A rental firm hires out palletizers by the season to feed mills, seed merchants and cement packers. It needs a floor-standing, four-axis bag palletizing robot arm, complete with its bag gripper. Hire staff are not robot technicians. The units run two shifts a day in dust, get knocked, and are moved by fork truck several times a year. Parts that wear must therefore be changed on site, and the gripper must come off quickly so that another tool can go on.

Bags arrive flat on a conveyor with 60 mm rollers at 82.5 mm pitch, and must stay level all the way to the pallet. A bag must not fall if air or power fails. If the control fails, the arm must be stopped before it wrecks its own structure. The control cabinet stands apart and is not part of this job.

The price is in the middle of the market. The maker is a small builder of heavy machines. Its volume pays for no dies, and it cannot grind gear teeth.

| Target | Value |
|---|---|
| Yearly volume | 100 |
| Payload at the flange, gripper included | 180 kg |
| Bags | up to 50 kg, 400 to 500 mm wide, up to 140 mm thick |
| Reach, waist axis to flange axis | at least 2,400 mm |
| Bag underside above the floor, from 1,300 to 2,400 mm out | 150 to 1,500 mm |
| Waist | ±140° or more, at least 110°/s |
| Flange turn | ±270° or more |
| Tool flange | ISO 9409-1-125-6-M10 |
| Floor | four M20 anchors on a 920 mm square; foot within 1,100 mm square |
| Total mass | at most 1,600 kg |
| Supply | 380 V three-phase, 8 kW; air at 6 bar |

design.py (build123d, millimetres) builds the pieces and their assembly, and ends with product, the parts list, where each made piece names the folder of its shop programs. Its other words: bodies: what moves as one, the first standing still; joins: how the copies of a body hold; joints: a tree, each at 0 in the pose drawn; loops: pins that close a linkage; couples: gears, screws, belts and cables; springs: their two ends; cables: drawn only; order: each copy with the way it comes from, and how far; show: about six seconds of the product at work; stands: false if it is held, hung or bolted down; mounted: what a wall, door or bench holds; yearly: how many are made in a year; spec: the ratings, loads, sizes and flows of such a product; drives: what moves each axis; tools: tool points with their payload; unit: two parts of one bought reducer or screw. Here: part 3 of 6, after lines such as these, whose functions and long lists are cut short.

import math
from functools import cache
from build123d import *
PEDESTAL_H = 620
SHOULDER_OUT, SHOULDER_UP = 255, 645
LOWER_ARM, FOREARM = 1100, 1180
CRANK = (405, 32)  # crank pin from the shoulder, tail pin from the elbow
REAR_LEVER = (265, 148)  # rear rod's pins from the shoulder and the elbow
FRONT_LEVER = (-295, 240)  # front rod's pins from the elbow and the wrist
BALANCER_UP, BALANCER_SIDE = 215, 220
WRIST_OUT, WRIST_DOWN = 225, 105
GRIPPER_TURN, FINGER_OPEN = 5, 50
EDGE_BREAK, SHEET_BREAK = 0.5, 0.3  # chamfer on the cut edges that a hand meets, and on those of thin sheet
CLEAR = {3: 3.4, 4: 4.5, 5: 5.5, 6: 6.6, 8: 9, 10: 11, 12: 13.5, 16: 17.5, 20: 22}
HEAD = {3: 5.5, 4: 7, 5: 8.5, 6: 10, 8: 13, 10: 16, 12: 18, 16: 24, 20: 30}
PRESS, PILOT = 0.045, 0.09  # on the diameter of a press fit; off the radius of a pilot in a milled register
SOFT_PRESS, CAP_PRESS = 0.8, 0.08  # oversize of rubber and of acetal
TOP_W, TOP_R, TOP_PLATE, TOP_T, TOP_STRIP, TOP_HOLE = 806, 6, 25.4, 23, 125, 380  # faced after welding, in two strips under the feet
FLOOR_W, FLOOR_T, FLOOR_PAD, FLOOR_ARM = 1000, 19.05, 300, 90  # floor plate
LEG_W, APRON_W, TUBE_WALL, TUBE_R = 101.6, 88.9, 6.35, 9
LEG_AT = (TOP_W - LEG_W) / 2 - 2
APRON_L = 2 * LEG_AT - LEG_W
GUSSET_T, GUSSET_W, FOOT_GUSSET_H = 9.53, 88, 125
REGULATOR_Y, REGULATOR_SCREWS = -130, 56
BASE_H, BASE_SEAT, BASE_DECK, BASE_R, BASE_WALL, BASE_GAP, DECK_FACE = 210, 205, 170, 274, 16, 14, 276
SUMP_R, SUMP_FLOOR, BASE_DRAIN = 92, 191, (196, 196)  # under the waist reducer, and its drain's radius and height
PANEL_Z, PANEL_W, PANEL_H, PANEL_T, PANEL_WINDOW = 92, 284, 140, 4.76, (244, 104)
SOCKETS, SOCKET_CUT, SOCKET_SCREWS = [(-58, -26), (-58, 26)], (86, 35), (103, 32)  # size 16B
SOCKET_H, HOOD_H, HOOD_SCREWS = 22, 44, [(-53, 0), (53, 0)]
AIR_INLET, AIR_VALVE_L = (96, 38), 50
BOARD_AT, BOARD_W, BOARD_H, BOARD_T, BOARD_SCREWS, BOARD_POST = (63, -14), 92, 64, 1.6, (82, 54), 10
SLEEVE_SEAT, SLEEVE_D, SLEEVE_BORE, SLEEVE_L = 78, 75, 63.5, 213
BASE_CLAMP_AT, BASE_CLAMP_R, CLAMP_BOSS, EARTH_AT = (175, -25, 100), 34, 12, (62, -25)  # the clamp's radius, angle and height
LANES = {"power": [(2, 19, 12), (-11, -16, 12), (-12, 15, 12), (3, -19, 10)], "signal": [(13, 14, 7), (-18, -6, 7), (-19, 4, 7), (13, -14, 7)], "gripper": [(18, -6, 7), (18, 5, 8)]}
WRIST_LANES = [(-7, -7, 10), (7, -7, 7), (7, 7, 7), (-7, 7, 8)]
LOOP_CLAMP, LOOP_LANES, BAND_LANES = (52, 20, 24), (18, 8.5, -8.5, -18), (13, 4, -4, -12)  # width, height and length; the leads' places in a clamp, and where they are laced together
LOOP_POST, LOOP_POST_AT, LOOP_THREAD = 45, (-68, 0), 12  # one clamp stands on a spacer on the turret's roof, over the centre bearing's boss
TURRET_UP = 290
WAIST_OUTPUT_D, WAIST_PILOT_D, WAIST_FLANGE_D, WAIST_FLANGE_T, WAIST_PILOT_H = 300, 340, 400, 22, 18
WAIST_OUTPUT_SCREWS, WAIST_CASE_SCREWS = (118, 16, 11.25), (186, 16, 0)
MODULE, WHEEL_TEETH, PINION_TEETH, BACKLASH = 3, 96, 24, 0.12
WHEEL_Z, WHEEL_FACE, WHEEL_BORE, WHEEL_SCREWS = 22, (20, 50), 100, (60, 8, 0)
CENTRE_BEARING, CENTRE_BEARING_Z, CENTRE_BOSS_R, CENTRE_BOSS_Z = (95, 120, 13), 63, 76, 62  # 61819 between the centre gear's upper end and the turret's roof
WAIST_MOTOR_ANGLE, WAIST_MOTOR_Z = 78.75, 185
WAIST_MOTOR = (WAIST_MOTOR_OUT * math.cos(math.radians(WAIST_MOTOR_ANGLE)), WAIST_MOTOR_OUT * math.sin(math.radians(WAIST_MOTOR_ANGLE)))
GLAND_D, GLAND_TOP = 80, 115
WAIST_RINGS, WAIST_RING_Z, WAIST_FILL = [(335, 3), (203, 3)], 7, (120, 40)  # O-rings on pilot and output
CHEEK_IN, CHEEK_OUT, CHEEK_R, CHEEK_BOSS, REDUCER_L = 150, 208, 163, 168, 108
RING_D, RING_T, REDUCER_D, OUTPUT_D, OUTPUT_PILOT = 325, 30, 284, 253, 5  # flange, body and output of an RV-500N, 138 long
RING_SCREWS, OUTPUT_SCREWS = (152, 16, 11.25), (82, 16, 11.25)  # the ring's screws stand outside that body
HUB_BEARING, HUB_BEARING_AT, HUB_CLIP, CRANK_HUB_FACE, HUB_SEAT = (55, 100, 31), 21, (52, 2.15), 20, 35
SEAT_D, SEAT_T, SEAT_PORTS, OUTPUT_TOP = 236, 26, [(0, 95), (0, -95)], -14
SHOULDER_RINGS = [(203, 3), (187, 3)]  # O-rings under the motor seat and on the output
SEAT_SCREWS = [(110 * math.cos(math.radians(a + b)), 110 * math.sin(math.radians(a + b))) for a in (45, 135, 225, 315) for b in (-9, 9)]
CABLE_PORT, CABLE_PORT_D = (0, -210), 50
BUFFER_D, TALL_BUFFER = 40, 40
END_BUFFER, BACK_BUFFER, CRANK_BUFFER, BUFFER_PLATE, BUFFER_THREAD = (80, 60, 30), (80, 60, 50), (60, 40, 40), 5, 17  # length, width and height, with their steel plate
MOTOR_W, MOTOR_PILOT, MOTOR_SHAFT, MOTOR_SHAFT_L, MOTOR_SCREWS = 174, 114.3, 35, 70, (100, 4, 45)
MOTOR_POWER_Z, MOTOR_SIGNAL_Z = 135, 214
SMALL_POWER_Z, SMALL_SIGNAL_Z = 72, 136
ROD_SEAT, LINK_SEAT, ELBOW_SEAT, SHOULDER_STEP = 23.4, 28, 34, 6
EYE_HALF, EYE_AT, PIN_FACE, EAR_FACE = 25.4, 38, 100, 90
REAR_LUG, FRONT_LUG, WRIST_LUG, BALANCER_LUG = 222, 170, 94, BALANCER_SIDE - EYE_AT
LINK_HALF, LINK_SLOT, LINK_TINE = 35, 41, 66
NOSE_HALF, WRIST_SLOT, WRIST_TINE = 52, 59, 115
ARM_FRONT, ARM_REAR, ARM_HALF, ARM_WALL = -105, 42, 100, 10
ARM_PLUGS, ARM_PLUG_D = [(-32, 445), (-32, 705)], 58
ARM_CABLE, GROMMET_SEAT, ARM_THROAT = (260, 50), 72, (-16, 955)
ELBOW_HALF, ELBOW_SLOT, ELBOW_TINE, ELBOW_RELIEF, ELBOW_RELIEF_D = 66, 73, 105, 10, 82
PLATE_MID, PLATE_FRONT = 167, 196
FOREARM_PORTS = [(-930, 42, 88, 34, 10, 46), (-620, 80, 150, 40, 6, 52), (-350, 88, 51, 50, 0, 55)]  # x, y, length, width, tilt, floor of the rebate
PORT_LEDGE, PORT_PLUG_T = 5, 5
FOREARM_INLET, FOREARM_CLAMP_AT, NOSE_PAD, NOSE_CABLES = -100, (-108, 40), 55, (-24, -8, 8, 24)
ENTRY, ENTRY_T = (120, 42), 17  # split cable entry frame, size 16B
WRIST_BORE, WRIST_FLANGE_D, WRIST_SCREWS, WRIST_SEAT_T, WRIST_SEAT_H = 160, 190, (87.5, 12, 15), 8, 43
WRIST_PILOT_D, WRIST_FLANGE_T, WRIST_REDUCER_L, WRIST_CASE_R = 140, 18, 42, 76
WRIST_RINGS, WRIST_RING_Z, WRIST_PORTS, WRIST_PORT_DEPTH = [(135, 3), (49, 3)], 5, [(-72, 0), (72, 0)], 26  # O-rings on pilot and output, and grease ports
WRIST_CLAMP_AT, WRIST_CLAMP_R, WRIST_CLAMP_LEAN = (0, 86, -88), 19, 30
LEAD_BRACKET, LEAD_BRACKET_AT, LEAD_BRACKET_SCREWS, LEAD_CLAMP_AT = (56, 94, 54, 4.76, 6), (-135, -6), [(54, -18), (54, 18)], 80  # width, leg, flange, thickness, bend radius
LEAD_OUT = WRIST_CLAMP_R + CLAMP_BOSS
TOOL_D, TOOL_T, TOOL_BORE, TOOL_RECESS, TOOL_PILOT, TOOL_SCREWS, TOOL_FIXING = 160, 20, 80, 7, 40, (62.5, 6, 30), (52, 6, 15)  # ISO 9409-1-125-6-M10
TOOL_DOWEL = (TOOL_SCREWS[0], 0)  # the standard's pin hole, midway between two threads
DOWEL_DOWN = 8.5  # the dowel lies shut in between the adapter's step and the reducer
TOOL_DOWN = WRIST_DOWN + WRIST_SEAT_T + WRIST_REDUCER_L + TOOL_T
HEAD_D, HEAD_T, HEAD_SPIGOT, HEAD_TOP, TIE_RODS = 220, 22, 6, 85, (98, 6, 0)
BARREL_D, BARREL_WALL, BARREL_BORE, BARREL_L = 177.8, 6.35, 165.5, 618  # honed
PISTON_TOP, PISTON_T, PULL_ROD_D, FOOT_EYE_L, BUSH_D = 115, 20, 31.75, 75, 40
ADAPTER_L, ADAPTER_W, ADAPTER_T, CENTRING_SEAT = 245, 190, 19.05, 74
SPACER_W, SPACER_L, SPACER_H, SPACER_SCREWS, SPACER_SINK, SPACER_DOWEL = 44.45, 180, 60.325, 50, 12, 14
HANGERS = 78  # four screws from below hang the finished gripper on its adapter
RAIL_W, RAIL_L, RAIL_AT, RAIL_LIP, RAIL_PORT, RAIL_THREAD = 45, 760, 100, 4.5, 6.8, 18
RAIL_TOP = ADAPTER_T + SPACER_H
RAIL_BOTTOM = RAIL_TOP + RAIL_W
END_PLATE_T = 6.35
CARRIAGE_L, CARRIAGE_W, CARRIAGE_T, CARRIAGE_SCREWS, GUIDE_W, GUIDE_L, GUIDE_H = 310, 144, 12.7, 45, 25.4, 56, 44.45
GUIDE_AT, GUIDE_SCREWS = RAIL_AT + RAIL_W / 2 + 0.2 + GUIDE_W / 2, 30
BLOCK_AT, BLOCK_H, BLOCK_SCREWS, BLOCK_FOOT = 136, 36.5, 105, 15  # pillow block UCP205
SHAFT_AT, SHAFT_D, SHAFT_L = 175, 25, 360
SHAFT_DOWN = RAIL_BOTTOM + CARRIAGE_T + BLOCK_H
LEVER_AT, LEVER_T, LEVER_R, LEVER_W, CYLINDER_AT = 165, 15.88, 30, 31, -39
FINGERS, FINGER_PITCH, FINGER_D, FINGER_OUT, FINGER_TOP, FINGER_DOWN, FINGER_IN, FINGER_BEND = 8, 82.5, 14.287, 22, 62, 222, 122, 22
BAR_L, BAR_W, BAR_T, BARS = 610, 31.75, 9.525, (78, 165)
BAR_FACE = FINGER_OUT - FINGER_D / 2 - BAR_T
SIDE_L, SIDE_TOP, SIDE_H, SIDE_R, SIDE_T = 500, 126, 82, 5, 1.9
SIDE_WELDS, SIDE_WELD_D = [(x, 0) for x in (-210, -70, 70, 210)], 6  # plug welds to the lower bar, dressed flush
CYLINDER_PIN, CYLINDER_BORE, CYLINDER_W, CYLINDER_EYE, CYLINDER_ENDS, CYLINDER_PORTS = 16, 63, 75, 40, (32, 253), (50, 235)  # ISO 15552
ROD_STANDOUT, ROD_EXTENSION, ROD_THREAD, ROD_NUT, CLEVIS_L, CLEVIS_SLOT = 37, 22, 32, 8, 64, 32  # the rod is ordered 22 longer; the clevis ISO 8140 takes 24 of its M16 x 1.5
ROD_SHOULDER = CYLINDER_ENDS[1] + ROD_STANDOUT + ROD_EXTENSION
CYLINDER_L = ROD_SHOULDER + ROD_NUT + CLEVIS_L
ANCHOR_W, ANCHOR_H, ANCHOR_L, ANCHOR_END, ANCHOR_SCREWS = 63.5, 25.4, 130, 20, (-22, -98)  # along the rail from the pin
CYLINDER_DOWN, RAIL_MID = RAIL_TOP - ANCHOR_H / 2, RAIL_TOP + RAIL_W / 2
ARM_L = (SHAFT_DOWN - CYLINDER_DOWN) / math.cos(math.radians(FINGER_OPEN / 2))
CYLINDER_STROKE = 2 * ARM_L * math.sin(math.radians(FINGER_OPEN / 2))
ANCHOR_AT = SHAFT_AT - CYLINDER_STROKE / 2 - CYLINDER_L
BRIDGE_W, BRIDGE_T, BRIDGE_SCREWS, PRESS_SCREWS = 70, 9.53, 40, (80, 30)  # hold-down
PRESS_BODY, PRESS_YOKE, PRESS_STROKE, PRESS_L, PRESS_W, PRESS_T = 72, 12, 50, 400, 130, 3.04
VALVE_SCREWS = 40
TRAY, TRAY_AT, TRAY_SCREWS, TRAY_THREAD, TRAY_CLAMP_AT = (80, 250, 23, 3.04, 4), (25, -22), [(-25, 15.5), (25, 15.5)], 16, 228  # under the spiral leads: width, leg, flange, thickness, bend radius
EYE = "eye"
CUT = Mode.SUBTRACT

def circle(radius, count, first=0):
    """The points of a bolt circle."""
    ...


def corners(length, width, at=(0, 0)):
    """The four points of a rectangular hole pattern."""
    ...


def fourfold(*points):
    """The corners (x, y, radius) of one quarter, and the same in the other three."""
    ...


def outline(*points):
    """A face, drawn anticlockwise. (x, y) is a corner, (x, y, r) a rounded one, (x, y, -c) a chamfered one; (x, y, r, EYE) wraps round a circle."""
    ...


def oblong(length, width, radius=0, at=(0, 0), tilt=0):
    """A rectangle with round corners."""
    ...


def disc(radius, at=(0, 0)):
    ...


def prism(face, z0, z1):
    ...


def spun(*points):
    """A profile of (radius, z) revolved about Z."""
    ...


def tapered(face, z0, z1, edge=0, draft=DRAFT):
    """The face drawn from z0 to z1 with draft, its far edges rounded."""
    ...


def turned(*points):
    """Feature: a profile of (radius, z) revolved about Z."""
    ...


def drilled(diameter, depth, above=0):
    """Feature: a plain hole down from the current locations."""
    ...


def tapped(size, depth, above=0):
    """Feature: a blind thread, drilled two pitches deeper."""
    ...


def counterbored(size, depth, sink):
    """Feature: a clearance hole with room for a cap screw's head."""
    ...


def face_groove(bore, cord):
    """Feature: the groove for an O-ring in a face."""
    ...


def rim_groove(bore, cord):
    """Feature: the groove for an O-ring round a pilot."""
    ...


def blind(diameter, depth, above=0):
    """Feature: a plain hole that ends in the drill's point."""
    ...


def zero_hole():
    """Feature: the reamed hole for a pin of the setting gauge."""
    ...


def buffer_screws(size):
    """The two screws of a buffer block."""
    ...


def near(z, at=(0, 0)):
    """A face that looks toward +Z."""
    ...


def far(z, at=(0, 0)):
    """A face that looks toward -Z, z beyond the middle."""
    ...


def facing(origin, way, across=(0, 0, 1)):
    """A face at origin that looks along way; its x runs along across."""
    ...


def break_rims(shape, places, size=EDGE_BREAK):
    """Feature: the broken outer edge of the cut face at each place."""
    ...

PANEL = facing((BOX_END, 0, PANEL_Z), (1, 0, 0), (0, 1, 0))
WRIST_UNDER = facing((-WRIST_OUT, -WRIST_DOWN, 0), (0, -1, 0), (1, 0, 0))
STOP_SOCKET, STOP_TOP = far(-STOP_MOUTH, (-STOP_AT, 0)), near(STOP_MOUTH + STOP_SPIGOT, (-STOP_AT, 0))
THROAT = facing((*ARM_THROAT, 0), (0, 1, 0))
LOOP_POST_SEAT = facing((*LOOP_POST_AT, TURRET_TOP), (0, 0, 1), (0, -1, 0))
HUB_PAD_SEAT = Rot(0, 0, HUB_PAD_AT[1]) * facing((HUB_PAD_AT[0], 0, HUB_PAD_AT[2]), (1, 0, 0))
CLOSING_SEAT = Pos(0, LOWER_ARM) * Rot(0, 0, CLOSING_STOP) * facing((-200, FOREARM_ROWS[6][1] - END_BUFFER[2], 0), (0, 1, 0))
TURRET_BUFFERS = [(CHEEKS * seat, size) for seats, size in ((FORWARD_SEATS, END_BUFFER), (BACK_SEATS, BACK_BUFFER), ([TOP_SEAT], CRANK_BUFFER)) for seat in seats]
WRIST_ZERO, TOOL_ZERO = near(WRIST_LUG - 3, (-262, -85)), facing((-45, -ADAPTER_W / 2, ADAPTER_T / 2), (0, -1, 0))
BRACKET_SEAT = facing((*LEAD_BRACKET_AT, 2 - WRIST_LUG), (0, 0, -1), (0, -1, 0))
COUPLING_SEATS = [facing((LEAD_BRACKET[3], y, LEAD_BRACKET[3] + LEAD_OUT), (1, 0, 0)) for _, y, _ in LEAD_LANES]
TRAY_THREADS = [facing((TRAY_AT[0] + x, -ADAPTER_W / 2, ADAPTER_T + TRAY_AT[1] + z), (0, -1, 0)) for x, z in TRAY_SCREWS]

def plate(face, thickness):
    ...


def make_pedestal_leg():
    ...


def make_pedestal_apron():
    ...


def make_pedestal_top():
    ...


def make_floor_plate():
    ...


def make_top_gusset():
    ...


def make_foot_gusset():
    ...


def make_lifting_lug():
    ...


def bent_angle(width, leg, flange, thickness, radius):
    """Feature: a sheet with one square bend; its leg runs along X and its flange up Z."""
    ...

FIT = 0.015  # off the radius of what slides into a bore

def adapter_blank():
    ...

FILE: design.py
def make_adapter_plate():
    """Stays on the tool flange when the gripper is taken off."""
    with BuildPart() as adapter:
        add(adapter_blank())
        with Locations(far(0)):
            drilled(CENTRING_SEAT, ADAPTER_T)
            with PolarLocations(*TOOL_SCREWS):
                counterbored(10, ADAPTER_T, 11)
            with Locations(*corners(2 * RAIL_AT, 2 * HANGERS)):
                drilled(8, ADAPTER_T)
            with Locations((-RAIL_AT, 0), (RAIL_AT, 0)):
                drilled(8.1, ADAPTER_T)
        with Locations(near(ADAPTER_T, TOOL_DOWEL)):
            drilled(6, ADAPTER_T)
            blind(10.1, DOWEL_DOWN)
        with Locations(*TRAY_THREADS):
            tapped(6, TRAY_THREAD)
        with Locations(TOOL_ZERO):
            zero_hole()
    return adapter.part


def make_lead_tray():
    """Carries the spiral leads and their clamp above the cylinder's clevis."""
    thickness = TRAY[3]
    with BuildPart() as tray:
        bent_angle(*TRAY)
        with Locations(*[facing((thickness, *p), (1, 0, 0)) for p in TRAY_SCREWS]):
            drilled(CLEAR[6], thickness)
        with Locations(near(thickness, (TRAY_CLAMP_AT, 0))):
            drilled(CLEAR[8], thickness)
    return tray.part

def make_centring_ring():
    """Pressed into the adapter; its head enters the tool flange's recess."""
    seat, head = CENTRING_SEAT / 2 + PRESS / 2, TOOL_BORE / 2 - FIT
    with BuildPart() as centring:
        turned((SLEEVE_BORE / 2, -12), (seat, -12, -0.8), (seat, 0), (head, 0), (head, TOOL_RECESS - 1, -1), (SLEEVE_BORE / 2, TOOL_RECESS - 1))
    return centring.part


def make_rail_spacer():
    with BuildPart() as spacer:
        Box(SPACER_W, SPACER_L, SPACER_H, align=(Align.CENTER, Align.CENTER, Align.MIN))
        with Locations(*[near(SPACER_H, (0, s * SPACER_SCREWS)) for s in (-1, 1)]):
            counterbored(8, SPACER_H, SPACER_SINK)
        with Locations(*[near(SPACER_H, (0, s * HANGERS)) for s in (-1, 1)]):
            drilled(CLEAR[8], SPACER_H)
        with Locations(near(SPACER_H)):
            drilled(8, SPACER_DOWEL)
        with Locations(*[facing((-SPACER_W / 2, s * VALVE_SCREWS, SPACER_H / 2), (-1, 0, 0)) for s in (-1, 1)]):
            tapped(6, 14)
    return spacer.part


def rail_section():
    """The corners of a profile 45 x 45, slot 10."""
    out, lip = RAIL_W / 2, RAIL_W / 2 - RAIL_LIP
    return fourfold((out, -out, 3), (out, -5, 0.6), (lip, -5, 0.6), (lip, -10, 0.6), (13.5, -10, 1), (9, -5.5, 1), (9, 5.5, 1), (13.5, 10, 1), (lip, 10, 0.6), (lip, 5, 0.6), (out, 5, 0.6))


def make_gripper_rail():
    with BuildPart() as rail:
        extrude(Pos(0, 0, -RAIL_L / 2) * outline(*rail_section()), RAIL_L, dir=(0, 0, 1))
        with Locations(near(RAIL_L / 2), far(RAIL_L / 2)):
            drilled(RAIL_PORT, RAIL_L / 2)
            drilled(8, RAIL_THREAD)
        with Locations(*[facing((0, RAIL_W / 2, s * HANGERS), (0, 1, 0)) for s in (-1, 1)]):
            drilled(CLEAR[8], RAIL_W)
    return rail.part


def make_rail_end_plate():
    with BuildPart() as tie:
        with BuildSketch():
            RectangleRounded(2 * RAIL_AT + RAIL_W, RAIL_W, 6)
            with Locations((-RAIL_AT, 0), (RAIL_AT, 0)):
                Circle(CLEAR[8] / 2, mode=CUT)
        extrude(amount=END_PLATE_T)
    return tie.part


def carriage_blank():
    """The notch lets the cylinder's arm swing through."""
    x, y, a, b = CARRIAGE_L / 2, CARRIAGE_W / 2, CYLINDER_AT - 24, CYLINDER_AT + 24
    return plate(outline((-x, -y, 6), (a, -y, 3), (a, 53, 8), (b, 53, 8), (b, -y, 3), (x, -y, 6), (x, y, 6), (-x, y, 6)), CARRIAGE_T)


def make_carriage():
    with BuildPart() as carriage:
        add(carriage_blank())
        with Locations(near(CARRIAGE_T)):
            with Locations(*corners(2 * RAIL_AT, 2 * CARRIAGE_SCREWS)):
                drilled(CLEAR[8], CARRIAGE_T)
            with Locations(*corners(2 * BLOCK_AT, BLOCK_SCREWS)):
                drilled(CLEAR[10], CARRIAGE_T)
            with Locations(*corners(2 * GUIDE_AT, GUIDE_SCREWS)):
                drilled(6, CARRIAGE_T)
        break_rims(carriage.part, [far(0), near(CARRIAGE_T)])
    return carriage.part


def make_carriage_guide():
    """Runs along the outside of a rail, and keeps the carriage square while it is set."""
    with BuildPart() as guide:
        Box(GUIDE_W, GUIDE_L, GUIDE_H, align=(Align.CENTER, Align.CENTER, Align.MIN))
        with Locations(*[near(GUIDE_H, (0, s * GUIDE_SCREWS / 2)) for s in (-1, 1)]):
            drilled(CLEAR[6], GUIDE_H)
    return guide.part


def make_finger_shaft():
    r = SHAFT_D / 2 - FIT
    with BuildPart() as shaft:
        turned((0, -SHAFT_L / 2), (r, -SHAFT_L / 2, -1), (r, SHAFT_L / 2, -1), (0, SHAFT_L / 2))
        with Locations(*[facing((0, r, z), (0, 1, 0)) for z in (-LEVER_AT, CYLINDER_AT, LEVER_AT)]):
            drilled(8, SHAFT_D, 1)
    return shaft.part


def pinned_hub(angle=0):
    """Feature: the bore for the finger shaft and the hole for its cross pin."""
    with Locations(near(LEVER_T)):
        drilled(SHAFT_D, LEVER_T)
    with Locations(Rot(0, 0, angle) * facing((LEVER_R, 0, LEVER_T / 2), (1, 0, 0))):
        drilled(8, 2 * LEVER_R, 4)


def make_finger_lever():
    """X points out toward the fingers. Its leg lies outside the bars, clear of the bag."""
    inner, foot = BAR_FACE + BAR_T, -BARS[1] - BAR_W / 2
    with BuildPart() as lever:
        extrude(outline((0, 0, LEVER_R, EYE), (inner, -54, 8), (inner, foot), (inner + LEVER_W, foot, 6), (inner + LEVER_W, -52, 60)), LEVER_T, dir=(0, 0, 1))
        pinned_hub()
        with Locations(*[facing((inner + LEVER_W, -down, LEVER_T / 2), (1, 0, 0)) for down in BARS]):
            drilled(CLEAR[8], LEVER_W)
    return lever.part


def make_cylinder_arm():
    with BuildPart() as arm:
        extrude(outline((0, 0, LEVER_R, EYE), (0, ARM_L, 15, EYE)), LEVER_T, dir=(0, 0, 1))
        pinned_hub(FINGER_OPEN / 2)
        with Locations(near(LEVER_T, (0, ARM_L))):
            drilled(CYLINDER_PIN, LEVER_T)
    return arm.part


def make_finger():
    with BuildPart() as finger:
        with BuildLine() as path:
            FilletPolyline((FINGER_OUT, -FINGER_TOP), (FINGER_OUT, -FINGER_DOWN), (-FINGER_IN, -FINGER_DOWN), radius=FINGER_BEND)
        with BuildSketch(Plane((FINGER_OUT, -FINGER_TOP, 0), z_dir=(0, -1, 0))):
            Circle(FINGER_D / 2)
        sweep(path=path.line)
    return finger.part


def make_finger_bar():
    with BuildPart() as bar:
        Box(BAR_L, BAR_W, BAR_T, align=(Align.CENTER, Align.CENTER, Align.MIN))
        with Locations(*[near(BAR_T, (x, 0)) for x in (-LEVER_AT, LEVER_AT)]):
            drilled(8, BAR_T)
        break_rims(bar.part, [far(0), near(BAR_T)])
    return bar.part


def side_blank():
    with BuildPart() as blank:
        with BuildSketch():
            with Locations((0, SIDE_TOP + SIDE_H / 2 - BARS[1])):
                RectangleRounded(SIDE_L, SIDE_H, SIDE_R)
            with Locations(*SIDE_WELDS):
                Circle(SIDE_WELD_D / 2, mode=CUT)
        extrude(amount=SIDE_T)
    return blank.part


def make_side_plate():
    with BuildPart() as side:
        add(side_blank())
        break_rims(side.part, [far(0), near(SIDE_T)], SHEET_BREAK)
    return side.part


ANCHOR_IN = CYLINDER_AT - CYLINDER_EYE / 2 - 0.25  # the block's inner face


def make_anchor_block():
    """Lies on a rail, whose slot runs along Y at x = -RAIL_AT; the cylinder's pin is at y = 0."""
    with BuildPart() as block:
        extrude(oblong(ANCHOR_W, ANCHOR_L, 0, (ANCHOR_IN - ANCHOR_W / 2, ANCHOR_END - ANCHOR_L / 2)), ANCHOR_H, dir=(0, 0, 1))
        with Locations(facing((ANCHOR_IN, 0, ANCHOR_H / 2), (1, 0, 0))):
            drilled(CYLINDER_PIN, ANCHOR_W)
        with Locations(*[near(ANCHOR_H, (-RAIL_AT, y)) for y in ANCHOR_SCREWS]):
            drilled(CLEAR[8], ANCHOR_H)
    return block.part


def make_press_bridge():
    with BuildPart() as bridge:
        with BuildSketch():
            RectangleRounded(2 * RAIL_AT + RAIL_W, BRIDGE_W, 6)
            with Locations(*corners(2 * RAIL_AT, BRIDGE_SCREWS)):
                Circle(CLEAR[8] / 2, mode=CUT)
            with Locations(*corners(*PRESS_SCREWS)):
                Circle(CLEAR[8] / 2, mode=CUT)
        extrude(amount=BRIDGE_T)
    return bridge.part


def press_blank():
    with BuildPart() as blank:
        with BuildSketch():
            RectangleRounded(PRESS_L, PRESS_W, 20)
            with Locations(*corners(*PRESS_SCREWS)):
                Circle(CLEAR[8] / 2, mode=CUT)
        extrude(amount=PRESS_T)
    return blank.part


def make_press_plate():
    with BuildPart() as shoe:
        add(press_blank())
        break_rims(shoe.part, [far(0), near(PRESS_T)], SHEET_BREAK)
    return shoe.part


# ---------------------------------------------------------------- bought parts


def hexagon(flats):
    return outline(*circle(flats / math.sqrt(3), 6))


@cache
def cap_screw(size, length):
    r, head = size / 2, HEAD[size] / 2
    with BuildPart() as screw:
        turned((0, -length), (r, -length, -0.5), (r, 0), (head, 0), (head, size, -size / 12), (0, size))
        add(prism(hexagon(0.83 * size), 0.45 * size, size), mode=CUT)
    return screw.part


@cache
def flat_screw(size, length):
    with BuildPart() as screw:
        turned((0, -length), (size / 2, -length, -0.6), (size / 2, -0.62 * size), (1.12 * size, 0), (0, 0))
        add(prism(hexagon(0.65 * size), -0.4 * size, 0), mode=CUT)
    return screw.part


def button_screw(size, length):
    with BuildPart() as screw:
        turned((0, -length), (size / 2, -length, -0.5), (size / 2, 0), (0.875 * size, 0), (0.875 * size, 0.1 * size), (0.45 * size, 0.55 * size), (0, 0.55 * size))
        add(prism(hexagon(0.62 * size), 0.2 * size, size), mode=CUT)
    return screw.part


def set_screw(size, length):
    with BuildPart() as screw:
        turned((0, -length), (size / 2, -length, -0.7), (size / 2, 0, -0.3), (0, 0))
        add(prism(hexagon(size / 2), -0.4 * size, 0), mode=CUT)
    return screw.part


def screw_plug():
    with BuildPart() as plug:
        turned((0, -8), (5, -8, -0.6), (5, 0), (7, 0), (7, 4, 1), (0, 4))
        add(prism(hexagon(5), -1, 4), mode=CUT)
    return plug.part


def spring_pin(diameter, length):
    r = diameter / 2
    with BuildPart() as pin:
        turned((r - 1.5, 0), (r, 0, -0.6), (r, length, -0.6), (r - 1.5, length))
        add(prism(oblong(r, 0.6, 0, (r, 0)), 0, length), mode=CUT)
    return pin.part


def ring(bore, outside, height):
    with BuildPart() as part:
        turned((bore / 2, 0), (outside / 2, 0), (outside / 2, height), (bore / 2, height))
    return part.part


def peg(diameter, z0, z1):
    with BuildPart() as part:
        turned((0, z0), (diameter / 2, z0, -0.6), (diameter / 2, z1, -0.6), (0, z1))
    return part.part


def nut(size, flats, height):
    with BuildPart() as part:
        extrude(hexagon(flats), height, dir=(0, 0, 1))
        with Locations(near(height)):
            drilled(size, height)
    return part.part


def bearing_cup(bore, outside, width):
    """Its back is z = 0."""
    wall = (outside - bore) / 2
    with BuildPart() as cup:
        turned((outside / 2 - 0.45 * wall, 0), (outside / 2, 0, -0.6), (outside / 2, width - 3), (outside / 2 - 0.2 * wall, width - 3))
    return cup.part


def bearing_cone(bore, outside, width):
    """Inner ring with its rollers."""
    wall = (outside - bore) / 2
    race = lambda z: outside / 2 - 0.45 * wall + 0.25 * wall * z / (width - 3) - 0.02
    with BuildPart() as cone:
        turned((bore / 2, 1), (race(1), 1), (race(width - 3), width - 3), (bore / 2 + 0.5 * wall, width - 1.5), (bore / 2 + 0.5 * wall, width), (bore / 2, width, -0.6))
    return cone.part


def ball_ring(bore, outside, width, outer):
    """A bearing's inner ring with its balls or rollers, or its outer ring."""
    r, out, gap = bore / 2, outside / 2, 0.02 if outer else 0
    race = [(out - 6 + gap, 0), (out - 6 + gap, 5 - gap), (out - 3.5 + gap, 5 - gap), (out - 3.5 + gap, width - 5 + gap), (out - 6 + gap, width - 5 + gap), (out - 6 + gap, width)]
    with BuildPart() as part:
        turned(*([(out, 0, -1), (out, width, -1), *race[::-1]] if outer else [(r, 0, -1), *race, (r, width, -1)]))
    return part.part


def circlip(groove, outside, thickness):
    with BuildPart() as clip:
        add(ring(groove, outside, thickness))
        add(prism(oblong(outside, 6, 0, (outside / 2, 0)), 0, thickness), mode=CUT)
    return clip.part


def shaft_nut(size, outside, height):
    with BuildPart() as part:
        turned((size / 2, 0), (outside / 2, 0, -3), (outside / 2, height, -1), (size / 2, height))
        with PolarLocations(outside / 2, 4):
            add(prism(oblong(6, 7), 0, height), mode=CUT)
    return part.part


def lip_seal(bore, outside, width):
    r, out = bore / 2, outside / 2
    with BuildPart() as seal:
        turned((out - 1.5, 0), (out, 0), (out, width), (r + 1, width), (r, 3), (r, 2), (r + 2, 1.5), (r + 2.5, width - 1.5), (out - 1.5, width - 1.5))
    return seal.part


def o_ring(bore, cord):
    with BuildPart() as seal:
        Torus((bore + cord) / 2, cord / 2)
    return seal.part


def motor_frame(width, body, length, pilot, screws, size, flange, rotor, shaft, socket):
    """Flange, frame and stator; the flange's face is z = 0 and the shaft points to -Z."""
    half, relief = body / 2, body / 2 - (screws[0] - HEAD[size] / 2 - 4) * math.sqrt(2) + body / 2
    with BuildPart() as frame:
        extrude(oblong(width, width, width / 14), flange, dir=(0, 0, 1))
        extrude(Pos(0, 0, flange) * outline(*[(x, y, -max(relief, 16)) for x, y in ((-half, -half), (half, -half), (half, half), (-half, half))]), length - flange, dir=(0, 0, 1))
        add(prism(disc(pilot / 2 - 0.06), -4, 0))
        add(facing((0, -half + 2, socket), (0, -1, 0)) * prism(disc(17), 0, 22))
        add([prism(disc(rotor[0] + 0.7), rotor[1] - 2, rotor[2] + 2), prism(disc(shaft / 2 + 0.05), -4, length)], mode=CUT)
        with Locations(near(flange)), PolarLocations(*screws):
            drilled(CLEAR[size], flange)
    return frame.part


def motor_rotor(shaft, out, rotor, end, key, screw):
    with BuildPart() as part:
        turned((0, -out), (shaft / 2, -out, -0.8), (shaft / 2, rotor[1]), (rotor[0], rotor[1]), (rotor[0], rotor[2]), (shaft / 2, rotor[2]), (shaft / 2, end - 22), (5, end - 22), (5, end), (0, end))
        add(prism(oblong(key[1], key[0] - 0.12, 0, (shaft / 2 - 1, 0)), 14 - out, -12))
        with Locations(far(out)):
            tapped(screw, 2 * screw)
    return part.part


def motor_brake(diameter, z0, z1, shaft):
    with BuildPart() as brake:
        turned((shaft / 2 + 0.3, z0), (diameter / 2, z0), (diameter / 2, z1, 6), (shaft / 2 + 0.3, z1))
    return brake.part


def motor_encoder(diameter, z0, z1, socket):
    with BuildPart() as encoder:
        turned((5.3, z0), (diameter / 2, z0), (diameter / 2 - 2, z1, 8), (0, z1), (0, z1 - 8), (5.3, z1 - 8))
        add(facing((0, 6 - diameter / 2, socket), (0, -1, 0)) * prism(disc(10), 0, 22))
    return encoder.part


def elbow_plug(diameter, drop):
    """Sits on a socket at z = 0 and turns its cable toward -X."""
    r = diameter / 2
    with BuildPart() as plug:
        turned((r - 3, -10), (r + 1, -10), (r + 1, 6), (r - 1, 6), (r - 1, drop + r - 2, r / 2), (0, drop + r - 2), (0, 0), (r - 3, 0))
        add(facing((0, 0, drop), (-1, 0, 0)) * prism(disc(r - 4), 0, r + 14))
    return plug.part


def shoulder_case():
    """The cheek's outer face is z = 0."""
    with BuildPart() as case:
        turned((114, -88), (REDUCER_D / 2 - PILOT, -88, -1.5), (REDUCER_D / 2 - PILOT, 0), (RING_D / 2, 0), (RING_D / 2, RING_T, -0.5), (SEAT_D / 2, RING_T, -1), (SEAT_D / 2, RING_T - SEAT_T), (96, RING_T - SEAT_T), (96, -14), (124, -14), (124, -32), (114, -32), (114, -66), (124, -66), (124, -82), (114, -82))
        with Locations(near(RING_T)), PolarLocations(*RING_SCREWS):
            drilled(CLEAR[12], RING_T)
            drilled(HEAD[12] + 1, 13)
        with Locations(*[near(RING_T - SEAT_T, p) for p in SEAT_SCREWS]):
            drilled(6, 14)
        with Locations(near(RING_T - SEAT_T)):
            face_groove(*SHOULDER_RINGS[0])
    return case.part


def shoulder_carrier():
    """Output carrier with its cycloid discs, cranks and main bearings."""
    with BuildPart() as carrier:
        turned((26, -REDUCER_L), (OUTPUT_D / 2 - PILOT, -REDUCER_L, -1), (OUTPUT_D / 2 - PILOT, -89), (113.95, -89), (113.95, -81.95), (123.95, -81.95), (123.95, -66.05), (113.95, -66.05), (113.95, -31.95), (123.95, -31.95), (123.95, -14.05), (95.5, -14.05), (95.5, 0), (26, 0))
        with PolarLocations(*OUTPUT_SCREWS):
            counterbored(16, REDUCER_L, -OUTPUT_TOP)
        with Locations(far(REDUCER_L)):
            face_groove(*SHOULDER_RINGS[1])
    return carrier.part


def input_gear(shaft, out, sleeve, end, key, screw):
    with BuildPart() as gear:
        turned((CLEAR[screw] / 2, end), (sleeve / 2, end, -1), (sleeve / 2, -7, -1.5), (shaft / 2, -7), (shaft / 2, -out), (CLEAR[screw] / 2, -out))
        add(prism(oblong(key[1] + 0.6, key[0], 0, (shaft / 2 - 1, 0)), 10 - out, -7), mode=CUT)
    return gear.part


def waist_case():
    """The face of its flange is z = 0."""
    with BuildPart() as case:
        turned((140, -74), (172, -74, -1.5), (172, -WAIST_FLANGE_T), (WAIST_FLANGE_D / 2, -WAIST_FLANGE_T, -1), (WAIST_FLANGE_D / 2, 0), (WAIST_PILOT_D / 2 - PILOT, 0), (WAIST_PILOT_D / 2 - PILOT, 15, -1.5), (140, 15), (140, 6), (153, 6), (153, -10), (140, -10), (140, -50), (153, -50), (153, -66), (140, -66))
        with PolarLocations(*WAIST_CASE_SCREWS):
            drilled(CLEAR[16], WAIST_FLANGE_T)
        with Locations(near(WAIST_RING_Z)):
            rim_groove(*WAIST_RINGS[0])
    return case.part


def waist_carrier():
    low = BASE_SEAT - TURRET_UP
    with BuildPart() as carrier:
        turned((42, low), (WAIST_OUTPUT_D / 2 - PILOT, low, -1), (WAIST_OUTPUT_D / 2 - PILOT, -75), (139.95, -75), (139.95, -65.95), (152.95, -65.95), (152.95, -50.05), (139.95, -50.05), (139.95, -9.95), (152.95, -9.95), (152.95, 5.95), (139.95, 5.95), (139.95, 10), (76, 10), (76, 3), (56, 3), (56, -24), (64, -24), (64, -40), (42, -40))
        with Locations(far(-low)), PolarLocations(*WAIST_OUTPUT_SCREWS):
            drilled(16, 30)
        with Locations(far(-low)):
            face_groove(*WAIST_RINGS[1])
        with Locations(far(-low)), PolarLocations(SUMP_R - 8, 3, 90):  # the grease goes down along the cranks
            drilled(14, 10 - low)
    return carrier.part


def waist_centre_gear():
    pilot, journal, top = WHEEL_BORE / 2 - 0.02, CENTRE_BEARING[0] / 2, CENTRE_BEARING_Z + CENTRE_BEARING[2]
    with BuildPart() as gear:
        turned((42, -39.95), (63.95, -39.95), (63.95, -24.05), (55.95, -24.05), (55.95, 4), (72, 4), (72, WHEEL_Z), (pilot, WHEEL_Z), (pilot, CENTRE_BEARING_Z, -0.5), (journal, CENTRE_BEARING_Z), (journal, top, -0.8), (42, top))
        with Locations(near(WHEEL_Z)), PolarLocations(*WHEEL_SCREWS):
            drilled(8, 17)
    return gear.part


def wrist_case():
    """The face of its flange is z = 0."""
    with BuildPart() as case:
        turned((60, -33), (WRIST_CASE_R, -33, -1), (WRIST_CASE_R, -WRIST_FLANGE_T), (WRIST_FLANGE_D / 2, -WRIST_FLANGE_T, -1), (WRIST_FLANGE_D / 2, 0), (WRIST_PILOT_D / 2 - 0.04, 0), (WRIST_PILOT_D / 2 - 0.04, 24, -1), (60, 24), (60, 18), (65, 18), (65, 8), (60, 8), (60, -18), (66, -18), (66, -28), (60, -28))
        with PolarLocations(*WRIST_SCREWS):
            drilled(CLEAR[8], WRIST_FLANGE_T)
        with Locations(near(WRIST_RING_Z)):
            rim_groove(*WRIST_RINGS[0])
    return case.part


def wrist_carrier():
    low = -WRIST_REDUCER_L
    with BuildPart() as carrier:
        turned((17, low + 5), (TOOL_PILOT / 2, low + 5), (TOOL_PILOT / 2, low), (68, low, -1), (68, -34), (59.95, -34), (59.95, -27.95), (65.95, -27.95), (65.95, -18.05), (59.95, -18.05), (59.95, 8.05), (64.95, 8.05), (64.95, 17.95), (59.95, 17.95), (59.95, 22), (17, 22))
        with Locations(far(-low)), PolarLocations(*TOOL_FIXING):
            drilled(10, 20)
        with Locations(far(-low)):
            face_groove(*WRIST_RINGS[1])
    return carrier.part


def grommet(lanes=None):
    """Open, or split and with a hole that grips each cable."""
    r, bore = (CABLE_PORT_D + SOFT_PRESS) / 2, 0 if lanes else 21
    with BuildPart() as part:
        turned((bore, -14), (r, -14, -1), (r, 0), (35, 0), (34, 9, 6), (bore, 9, 0 if lanes else 4))
        if lanes:
            cable_holes(lanes)
    return part.part


def cable_entry():
    with BuildPart() as frame:
        extrude(oblong(*ENTRY, 4), ENTRY_T, dir=(0, 0, 1))
        cable_holes([(x, 0, diameter) for x, (_, _, diameter) in zip(NOSE_CABLES, WRIST_LANES)])
        with Locations(*[near(ENTRY_T, p) for p in corners(*SOCKET_SCREWS)]):
            drilled(CLEAR[4], ENTRY_T)
    return frame.part


def cable_holes(lanes):
    """Feature: a hole that grips each cable."""
    add([prism(disc(diameter / 2, (x, y)), -20, 20) for x, y, diameter in lanes], mode=CUT)


def opposite(lanes):
    """The same cables, half a turn round."""
    return [(-x, -y, diameter) for x, y, diameter in lanes]


def waist_gland():
    r = (GLAND_D + SOFT_PRESS) / 2
    with BuildPart() as gland:
        turned((0, -18), (r, -18, -1.5), (r, 0), (46, 0), (46, 5, 2), (0, 5))
        cable_holes([lane for lanes in LANES.values() for lane in lanes])
    return gland.part


def harness_clamp(radius, lanes):
    """The cables run along Z; its boss points along +X."""
    with BuildPart() as clamp:
        extrude(Pos(0, 0, -10) * disc(radius), 20, dir=(0, 0, 1))
        with Locations(facing((radius + CLAMP_BOSS, 0, 0), (1, 0, 0))):
            add(prism(hexagon(13), -CLAMP_BOSS - 2, 0))
            drilled(8, CLAMP_BOSS)
        cable_holes(lanes)
    return clamp.part


def loop_clamp():
    """The cables run along Z; its screw comes down along Y and draws both halves onto their seat."""
    width, height, length = LOOP_CLAMP
    with BuildPart() as clamp:
        extrude(oblong(width, height, 2), length / 2, both=True)
        cable_holes([(x, 0, diameter) for x, (_, _, diameter) in zip(LOOP_LANES, WRIST_LANES)])
        with Locations(facing((0, height / 2, 0), (0, 1, 0))):
            drilled(CLEAR[6], height)
    return clamp.part


def loop_post():
    with BuildPart() as post:
        extrude(hexagon(10), LOOP_POST, dir=(0, 0, 1))
        turned((0, -10), (3, -10, -0.5), (3, 0), (0, 0))
        with Locations(near(LOOP_POST)):
            tapped(6, LOOP_THREAD)
    return post.part


def ring_lug():
    with BuildPart() as lug:
        extrude(outline((0, 0, 5.5, EYE), (14, -2.5), (14, 2.5)), 1, dir=(0, 0, 1))
        add(facing((11, 0, 3), (1, 0, 0)) * prism(disc(2.8), 0, 9))
        with Locations(near(1)):
            drilled(6.5, 1)
    return lug.part


def buffer(height):
    with BuildPart() as part:
        turned((0, -9), (4, -9), (4, 0), (BUFFER_D / 2, 0), (BUFFER_D / 2 - height / 20, height, 3), (0, height))
    return part.part


def buffer_block(size):
    """The screws' heads lie deep in the block, on its steel plate."""
    length, width, height = size
    with BuildPart() as block:
        add(tapered(oblong(length, width, 6), 0, height, 2, 1))
        with Locations(*[near(height, p) for p in buffer_screws(size)]):
            counterbored(8, height, height - BUFFER_PLATE)
    return block.part


def lead_coupling(back, diameter, length, bore=0):
    """A socket or a hose union that is screwed into a plate at z = 0."""
    with BuildPart() as fitting:
        extrude(hexagon(19), 4, dir=(0, 0, 1))
        turned((0, -back), (8, -back, -0.8), (8, 0), (diameter / 2, 0), (diameter / 2, length, -0.6), (0, length))
        if bore:
            add(prism(disc(bore / 2), -back, length), mode=CUT)
    return fitting.part


def lead_plug():
    with BuildPart() as plug:
        turned((6, 6), (7.5, 6), (7.5, 36), (5, 50), (0, 50), (0, 16), (6, 16))
    return plug.part


def bulkhead_socket():
    with BuildPart() as socket:
        extrude(oblong(116, 44, 4), 4, dir=(0, 0, 1))
        extrude(oblong(92, 40, 5), SOCKET_H, dir=(0, 0, 1))
        add([prism(oblong(78, 28, 2), -18, 0), prism(oblong(116, 11, 4), 0, SOCKET_H - 8)])
        with Locations(*[near(4, p) for p in corners(*SOCKET_SCREWS)]):
            drilled(CLEAR[4], 4)
        with Locations(*[near(SOCKET_H - 8, p) for p in HOOD_SCREWS]):
            drilled(4, 10)
    return socket.part


def hood():
    with BuildPart() as plug:
        extrude(Pos(0, 0, -8) * oblong(97, 45, 7), 8, dir=(0, 0, 1))
        add([tapered(oblong(97, 45, 7), 0, HOOD_H - 12, 8, 3), prism(oblong(116, 11, 4), -8, -2), prism(disc(14), HOOD_H - 14, HOOD_H)])
        add(prism(oblong(92, 40, 5), -8, 0), mode=CUT)
        with Locations(*[near(-2, p) for p in HOOD_SCREWS]):
            drilled(CLEAR[4], 6)
    return plug.part


def air_bulkhead():
    """The plate's outer face is z = 0."""
    with BuildPart() as fitting:
        extrude(hexagon(19), 6, dir=(0, 0, 1))
        turned((0, -20), (8, -20, -0.8), (8, 0), (9, 0), (9, AIR_VALVE_L - 12), (7.5, AIR_VALVE_L - 12), (7.5, AIR_VALVE_L, -1), (0, AIR_VALVE_L))
        add(facing((0, 0, AIR_VALVE_L / 2), (0, 1, 0)) * spun((0, 0), (6, 0), (6, 28), (9, 28), (9, 44, 2), (0, 44)))
        with Locations(near(AIR_VALVE_L)):
            drilled(8, AIR_VALVE_L + 20)
    return fitting.part


def regulator():
    """Its bracket lies on x = 0."""
    with BuildPart() as unit:
        extrude(Plane.YZ * oblong(72, 70, 4, (0, -25)), 3, dir=(1, 0, 0))
        add(prism(oblong(62, 56, 6, (33, 0)), -78, -32))
        add(Pos(38, 0) * spun((0, -165), (6, -165), (6, -155), (23, -152, 14), (25, -78), (20, -32), (19, -8), (15, -8), (15, 14, 4), (0, 14)))
        add(facing((38, -27, -55), (0, -1, 0)) * prism(disc(19), 0, 18))
        with Locations(*[facing((3, s * REGULATOR_SCREWS / 2, 0), (1, 0, 0)) for s in (-1, 1)]):
            drilled(CLEAR[6], 3)
    return unit.part


def standoff():
    with BuildPart() as post:
        extrude(hexagon(5.5), BOARD_POST, dir=(0, 0, 1))
        with Locations(near(BOARD_POST)):
            drilled(3, BOARD_POST)
    return post.part


def t_nut():
    """Bears on the slot's lips at z = 0; the slot runs along Y."""
    with BuildPart() as part:
        extrude(Plane.XZ.offset(-10) * outline((-5, -7.5), (5, -7.5), (9.5, -3), (9.5, 0), (4.7, 0), (4.7, 3.5), (-4.7, 3.5), (-4.7, 0), (-9.5, 0), (-9.5, -3)), 20, dir=(0, -1, 0))
        with Locations(near(3.5)):
            drilled(8, 11)
    return part.part


RING_SCREW = facing((0, -SHAFT_D / 2 - 5 + FIT, 16.5), (0, -1, 0))
BLOCK_FEET = [facing((s * BLOCK_SCREWS / 2, BLOCK_H - BLOCK_FOOT, 0), (0, -1, 0)) for s in (-1, 1)]


def pillow_block():
    """The shaft runs along Z; the foot lies at y = BLOCK_H."""
    with BuildPart() as block:
        extrude(Pos(0, 0, -19) * oblong(140, BLOCK_FOOT, 2, (0, BLOCK_H - BLOCK_FOOT / 2)), 38, dir=(0, 0, 1))
        extrude(Pos(0, 0, -12) * outline((0, 0, 35, EYE), (40, BLOCK_H - 10), (-40, BLOCK_H - 10)), 24, dir=(0, 0, 1))
        add(spun((0, -13), (20, -13), (20, -7), (23, -7), (23, 7), (20, 7), (20, 13), (0, 13)), mode=CUT)
        with Locations(*BLOCK_FEET):
            drilled(13, BLOCK_FOOT)
    return block.part


def insert_ring():
    with BuildPart() as part:
        turned((SHAFT_D / 2, -14), (17, -14), (17, -6.95), (22.95, -6.95), (22.95, 6.95), (17, 6.95), (17, 20), (SHAFT_D / 2, 20))
        with Locations(RING_SCREW):
            drilled(5, 8)
    return part.part


CYLINDER_ROOM = CYLINDER_ENDS[0] + 44  # where the piston stands when it is home
CHECK_PORT = facing((0, -CYLINDER_W / 2, CYLINDER_PORTS[0]), (0, -1, 0))
SWITCH_PORT = facing((-18, 48, 10), (0, 1, 0))


def cylinder_barrel():
    """Its rear eye turns about X at the origin, and the rod runs out along Z; Y points down."""
    rear, front = CYLINDER_ENDS
    with BuildPart() as barrel:
        for z in (rear, front - 36):
            extrude(Pos(0, 0, z) * oblong(CYLINDER_W, CYLINDER_W, 6), 36, dir=(0, 0, 1))
        extrude(Pos(0, 0, rear) * oblong(CYLINDER_W - 4, CYLINDER_W - 4, 18), front - rear, dir=(0, 0, 1))
        extrude(Plane.YZ.offset(-CYLINDER_EYE / 2) * outline((0, 0, 16, EYE), (22, rear), (-22, rear)), CYLINDER_EYE, dir=(1, 0, 0))
        add([prism(disc(22.5), front, front + 26), facing((0, CYLINDER_W / 2, CYLINDER_PORTS[1]), (0, 1, 0)) * prism(disc(8), 0, 12)])
        add([prism(disc(CYLINDER_BORE / 2), CYLINDER_ROOM, CYLINDER_ROOM + CYLINDER_STROKE + 33), prism(disc(10.05), CYLINDER_ROOM, front + 26)], mode=CUT)
        with Locations(facing((CYLINDER_EYE / 2, 0, 0), (1, 0, 0))):
            drilled(CYLINDER_PIN, CYLINDER_EYE)
        with Locations(CHECK_PORT):
            drilled(16, 11)
    return barrel.part


def cylinder_rod():
    r, end = CYLINDER_BORE / 2 - 0.05, ROD_SHOULDER + ROD_THREAD
    with BuildPart() as rod:
        turned((0, CYLINDER_ROOM), (r, CYLINDER_ROOM), (r, CYLINDER_ROOM + 33), (10, CYLINDER_ROOM + 33), (10, ROD_SHOULDER), (8, ROD_SHOULDER), (8, end, -1), (0, end))
    return rod.part


def rod_clevis():
    """Its pin lies along X at the origin."""
    with BuildPart() as clevis:
        extrude(Pos(0, 0, -CLEVIS_L) * oblong(32, 32, 3), CLEVIS_L + 19, dir=(0, 0, 1))
        add(prism(oblong(LEVER_T + 0.5, 40), -CLEVIS_SLOT, 20), mode=CUT)
        with Locations(facing((16, 0, 0), (1, 0, 0))):
            drilled(CYLINDER_PIN, 32)
        with Locations(far(CLEVIS_L)):
            drilled(16, CLEVIS_L - CLEVIS_SLOT)
    return clevis.part


def port_fitting(thread, length, diameter, height):
    """A check valve or a pressure switch, screwed into a port at z = 0."""
    with BuildPart() as fitting:
        turned((0, -length), (thread / 2, -length, -0.8), (thread / 2, 0), (diameter / 2, 0), (diameter / 2, height - 6, 2), (0, height - 6))
        extrude(Pos(0, 0, height - 6) * hexagon(diameter - 5), 6, dir=(0, 0, 1))
    return fitting.part


def clevis_pin(grip):
    """Its head lies on z = 0."""
    r = CYLINDER_PIN / 2 - 0.03
    with BuildPart() as pin:
        turned((0, -grip - 4), (r, -grip - 4, -0.6), (r, -grip - 1.55), (6, -grip - 1.55), (6, -grip - 0.2), (r, -grip - 0.2), (r, 0), (11, 0), (11, 3), (0, 3))
    return pin.part


def e_clip():
    with BuildPart() as clip:
        with BuildSketch():
            Circle(11.5)
            Circle(6, mode=CUT)
            with Locations((8, 0)):
                Rectangle(16, 10.4, mode=CUT)
        extrude(amount=1.3)
    return clip.part


def press_body():
    """Hangs from z = 0."""
    with BuildPart() as body:
        extrude(Pos(0, 0, -PRESS_BODY) * oblong(112, 48, 4), PRESS_BODY, dir=(0, 0, 1))
        add([prism(disc(16), -PRESS_BODY + 6, -4), prism(disc(6.05), -PRESS_BODY, -10), *[prism(disc(6.05, (x, 0)), -PRESS_BODY, -2) for x in (-39, 39)]], mode=CUT)
        with Locations(*corners(*PRESS_SCREWS)):
            drilled(8, 16)
    return body.part


def press_yoke():
    top = -PRESS_BODY - 2
    with BuildPart() as yoke:
        extrude(Pos(0, 0, top - PRESS_YOKE) * oblong(110, 44, 4), PRESS_YOKE, dir=(0, 0, 1))
        add([prism(disc(15.95), -PRESS_BODY + 6 + PRESS_STROKE, -4), prism(disc(6), top, -8), *[prism(disc(6, (x, 0)), top, -4) for x in (-39, 39)]])
        with Locations(*[near(top, p) for p in corners(*PRESS_SCREWS)]):
            drilled(8, PRESS_YOKE)
    return yoke.part


def valve_block():
    with BuildPart() as valves:
        extrude(oblong(60, 96, 3), 20, dir=(0, 0, 1))
        with Locations(*[(0, y) for y in (-22, 0, 22)]):
            add([prism(oblong(56, 20, 2), 20, 46), prism(oblong(24, 18, 2, (12, 0)), 46, 70)])
        with Locations(*[near(20, (0, s * VALVE_SCREWS)) for s in (-1, 1)]):
            drilled(CLEAR[6], 20)
        with Locations(SWITCH_PORT):
            drilled(10, 9)
    return valves.part


# ---------------------------------------------------------------- where everything stands


def side_view(x, z):
    return Pos(x, 0, z) * Rot(90, 0, 0)


def on(face, spots, z=0):
    """Places at the spots of a face."""
    return [face * Pos(*spot, z) for spot in spots]


FLIP = Rot(180, 0, 0)
BASE = Pos(0, 0, PEDESTAL_H)
TURRET = BASE * Pos(0, 0, TURRET_UP)
SHOULDER = side_view(-SHOULDER_OUT, PEDESTAL_H + SHOULDER_UP)

ELBOW = SHOULDER * Pos(0, LOWER_ARM)
WRIST = ELBOW * Pos(-FOREARM, 0)
QUARTERS = [Rot(0, 0, 90 * k) for k in range(4)]
PANEL_OUT = BASE * PANEL * Pos(0, 0, PANEL_T)
HATCH_IN = PANEL_OUT * Pos(*BOARD_AT)
BOARD = HATCH_IN * far(BOARD_POST)
REGULATOR = Pos(TOP_W / 2, REGULATOR_Y, PEDESTAL_H - TOP_T / 2)
STOP = TURRET * STOP_SOCKET
HUB = SHOULDER * far(HUB_BEARING_AT)
EARTH = BASE * far(-BASE_DECK, EARTH_AT)
BASE_CLAMP = BASE * Rot(0, 0, BASE_CLAMP_AT[1]) * facing((BASE_CLAMP_AT[0], 0, BASE_CLAMP_AT[2]), (0, -1, 0))
FOREARM_CLAMP = ELBOW * facing((*FOREARM_CLAMP_AT, 0), (-0.6, 1, 0), (0, 0, -1))
WRIST_CLAMP = WRIST * Rot(0, 0, WRIST_CLAMP_LEAN) * facing(WRIST_CLAMP_AT, (-1, 0, 0), (0, -1, 0))
BRACKET = WRIST * BRACKET_SEAT
COUPLINGS = [BRACKET * seat for seat in COUPLING_SEATS]

DRIVES = [SHOULDER * near(CHEEK_OUT), SHOULDER * far(CHEEK_OUT) * Rot(0, 0, 180)]  # axes 2 and 3
SEATS = [d * Pos(0, 0, RING_T - SEAT_T) for d in DRIVES]
MOTORS = [TURRET * Pos(*WAIST_MOTOR, WAIST_MOTOR_Z) * Rot(0, 0, 180), *[d * Pos(0, 0, RING_T) for d in DRIVES]]
PINION = MOTORS[0] * Rot(0, 0, WAIST_MOTOR_ANGLE + 180 / PINION_TEETH)
WRIST_SEAT = WRIST * WRIST_UNDER * FLIP
WRIST_MOTOR = WRIST_SEAT * Pos(0, 0, WRIST_SEAT_H) * Rot(0, 0, 180)
WRIST_GEAR = WRIST_SEAT * Pos(0, 0, -WRIST_SEAT_T)
POWER_PLUGS = [*[m * facing((0, -MOTOR_W / 2 - 20, MOTOR_POWER_Z), (0, -1, 0)) for m in MOTORS], WRIST_MOTOR * facing((0, -74, SMALL_POWER_Z), (0, -1, 0), (1, 0, 0))]
SIGNAL_PLUGS = [*[m * facing((0, -71, MOTOR_SIGNAL_Z), (0, -1, 0)) * Rot(0, 0, 70) for m in MOTORS], WRIST_MOTOR * facing((0, -58, SMALL_SIGNAL_Z), (0, -1, 0), (1, 0, 0))]

# Overhung pins: turret ear, plate's rear eye, plate's front eye, wrist ear, balancer's foot
PINS = [SHOULDER * near(REAR_LUG, REAR_LEVER), ELBOW * near(REAR_LUG, REAR_LEVER), ELBOW * far(-FRONT_LUG, FRONT_LEVER), WRIST * near(WRIST_LUG, FRONT_LEVER), SHOULDER * far(BALANCER_LUG, (0, BALANCER_UP))]
ROD_EYES = [p * Pos(0, 0, EYE_AT) for p in PINS]
# Forks: crank pin, tail pin, wrist
FORKS = [(SHOULDER * Pos(*CRANK), LINK_HALF, LINK_TINE), (ELBOW * Pos(*CRANK), LINK_HALF, LINK_TINE), (WRIST, NOSE_HALF, WRIST_TINE)]
# Eyes on the elbow shaft's ends, Z outward: elbow plate, balancer
ELBOW_ENDS = [ELBOW * near(PLATE_MID), ELBOW * far(BALANCER_SIDE)]
LINK_EYES = [*[(f, half) for f, half, _ in FORKS], *[(f, LINK_HALF) for f in ELBOW_ENDS]]
ARM_HOLES = [SHOULDER * side(ARM_HALF - 1, p) for p in ARM_PLUGS for side in (near, far)]
ROD_CAPS = [*[eye * near(EYE_HALF) for eye in ROD_EYES], ELBOW * near(PLATE_FRONT, FRONT_LEVER)]
CHEEK_GLAND, GROMMETS = SHOULDER * near(CHEEK_OUT - 3, CABLE_PORT), [SHOULDER * far(CHEEK_OUT - 3, CABLE_PORT), SHOULDER * THROAT]
ARM_GLAND = SHOULDER * facing((ARM_REAR - 3, *ARM_CABLE), (1, 0, 0))
LOOP_SEATS = [TURRET * LOOP_POST_SEAT * near(LOOP_POST), SHOULDER * HUB_PAD_SEAT]
LOOP_CLAMPS = [seat * side_view(0, LOOP_CLAMP[1] / 2) for seat in LOOP_SEATS]
BUFFERS = [*[(TURRET * seat, size) for seat, size in TURRET_BUFFERS], (SHOULDER * CLOSING_SEAT, END_BUFFER)]
PORT_PLUGS = [[ELBOW * Pos(x, y, z) * Rot(0, 0, tilt) for z in (floor, -floor - PORT_PLUG_T)] for x, y, _, _, tilt, floor in FOREARM_PORTS]

BALANCER = ELBOW * near(-BALANCER_SIDE) * Rot(90, 0, 0)  # Z runs down its axis
TOP_HEAD = BALANCER * Pos(0, 0, HEAD_TOP)
BOTTOM_HEAD = TOP_HEAD * Pos(0, 0, 2 * HEAD_T + BARREL_L) * FLIP
PISTON = BALANCER * Pos(0, 0, PISTON_TOP + PISTON_T) * FLIP
TIE_ROD_L = 680

TOOL = Pos(-SHOULDER_OUT - FOREARM - WRIST_OUT, 0, PEDESTAL_H + SHOULDER_UP + LOWER_ARM - TOOL_DOWN) * Rot(0, 0, GRIPPER_TURN)
SIDES = [TOOL, TOOL * Rot(0, 0, 180)]  # far and near row, Y outward
SHAFTS = [s * facing((0, SHAFT_AT, -SHAFT_DOWN), (1, 0, 0), (0, 1, 0)) for s in SIDES]
COMBS = [s * Rot(0, 0, FINGER_OPEN) for s in SHAFTS]
BAR_FACES = [c * facing((BAR_FACE, -down, 0), (1, 0, 0)) for c in COMBS for down in BARS]
BLOCKS = [s * place for s in SHAFTS for place in (Pos(0, 0, -BLOCK_AT), Pos(0, 0, BLOCK_AT) * Rot(0, 180, 0))]
CARRIAGES = [s * Pos(0, SHAFT_AT, -RAIL_BOTTOM - CARRIAGE_T) for s in SIDES]
CYLINDERS = [s * facing((CYLINDER_AT, ANCHOR_AT, -CYLINDER_DOWN), (0, 1, 0), (1, 0, 0)) for s in SIDES]
CLEVISES = [c * facing((0, 0, CYLINDER_L), (-1, 0, 0)) for c in CYLINDERS]
ANCHORS = [s * Pos(0, ANCHOR_AT, -RAIL_TOP) for s in SIDES]
ANCHOR_PINS = [a * facing((ANCHOR_IN - ANCHOR_W, 0, ANCHOR_H / 2), (-1, 0, 0)) for a in ANCHORS]
ANCHOR_GRIP = ANCHOR_W + CYLINDER_EYE + 0.5
BRIDGE = TOOL * Pos(0, 0, -RAIL_BOTTOM - BRIDGE_T)
PRESS_PLATE = BRIDGE * Pos(0, 0, -PRESS_BODY - 2 - PRESS_YOKE - PRESS_T)
VALVES = TOOL * facing((-RAIL_AT - SPACER_W / 2, 0, SPACER_H / 2 - RAIL_TOP), (-1, 0, 0))
LEAD_TRAY = TOOL * facing((TRAY_AT[0], -ADAPTER_W / 2, TRAY_AT[1]), (0, 0, 1), (0, -1, 0))
LEAD_CLAMPS = [BRACKET * facing((LEAD_CLAMP_AT, 0, LEAD_BRACKET[3] + LEAD_OUT), (1, 0, 0), (0, 0, -1)), LEAD_TRAY * facing((TRAY_CLAMP_AT, 0, TRAY[3] + LEAD_OUT), (0, -1, 0), (0, 0, -1))]
RAIL_ENDS = [s * facing((0, RAIL_L / 2, -RAIL_MID), (0, 1, 0), (1, 0, 0)) for s in SIDES]
TOP_FIXINGS = on(TOOL, corners(2 * RAIL_AT, 2 * SPACER_SCREWS), -RAIL_TOP)
ANCHOR_FIXINGS = [p for a in ANCHORS for p in on(a, [(-RAIL_AT, y) for y in ANCHOR_SCREWS])]
HANGER_FIXINGS = on(TOOL * far(RAIL_BOTTOM), corners(2 * RAIL_AT, 2 * HANGERS))
CARRIAGE_FIXINGS = [p * FLIP for c in CARRIAGES for p in on(c, corners(2 * RAIL_AT, 2 * CARRIAGE_SCREWS))]
BRIDGE_FIXINGS = [p * FLIP for p in on(BRIDGE, corners(2 * RAIL_AT, BRIDGE_SCREWS))]


def copies(shape, places):
    return [place * shape for place in places]


def both(middle, z):
    """The two faces of an eye, z from its middle."""
    return [middle * near(z), middle * far(z)]


if __name__ == "__main__":
    inner = LEG_AT - LEG_W / 2
    rod_seats = [p for eye in ROD_EYES for p in both(eye, EYE_HALF - ROD_SEAT)]
    link_seats = [p for eye, half in LINK_EYES for p in both(eye, half - LINK_SEAT)]
    elbow_seats = both(ELBOW, ELBOW_HALF - ELBOW_SEAT)
    block_feet, block_grip = [b * foot for b in BLOCKS for foot in BLOCK_FEET], BLOCK_FOOT + CARRIAGE_T
    adapter_fixings = on(TOOL * far(ADAPTER_T - 11), circle(*TOOL_SCREWS))
    assembly = Compound(children=[
        Pos(0, 0, 0) * make_floor_plate(),  # Floor plate-1
        Pos(0, FLOOR_T / 2, FLOOR_T) * Rot(90, 0, 0) * make_lifting_lug(),  # Lifting lug-1
        *copies(make_pedestal_leg(), [q * Pos(LEG_AT, LEG_AT, FLOOR_T) for q in QUARTERS]),  # Pedestal leg
        *copies(make_pedestal_apron(), [q * facing((-APRON_L / 2, LEG_AT, PEDESTAL_H - TOP_T - APRON_W / 2), (1, 0, 0)) for q in QUARTERS]),  # Pedestal apron
        *copies(make_foot_gusset(), [q * facing((s * inner, LEG_AT - s * GUSSET_T / 2, FLOOR_T), (0, s, 0), (-s, 0, 0)) for q in QUARTERS for s in (-1, 1)]),  # Foot gusset
        *copies(make_top_gusset(), [q * facing((s * inner, LEG_AT + 22 + s * GUSSET_T / 2, PEDESTAL_H - TOP_T - APRON_W), (0, -s, 0), (-s, 0, 0)) for q in QUARTERS for s in (-1, 1)]),  # Top gusset
        Pos(0, 0, PEDESTAL_H - TOP_T) * make_pedestal_top(),  # Pedestal top-1
        REGULATOR * regulator(),  # Filter regulator-1
        *copies(cap_screw(6, 12), [REGULATOR * facing((3, s * REGULATOR_SCREWS / 2, 0), (1, 0, 0)) for s in (-1, 1)]),  # Regulator screw
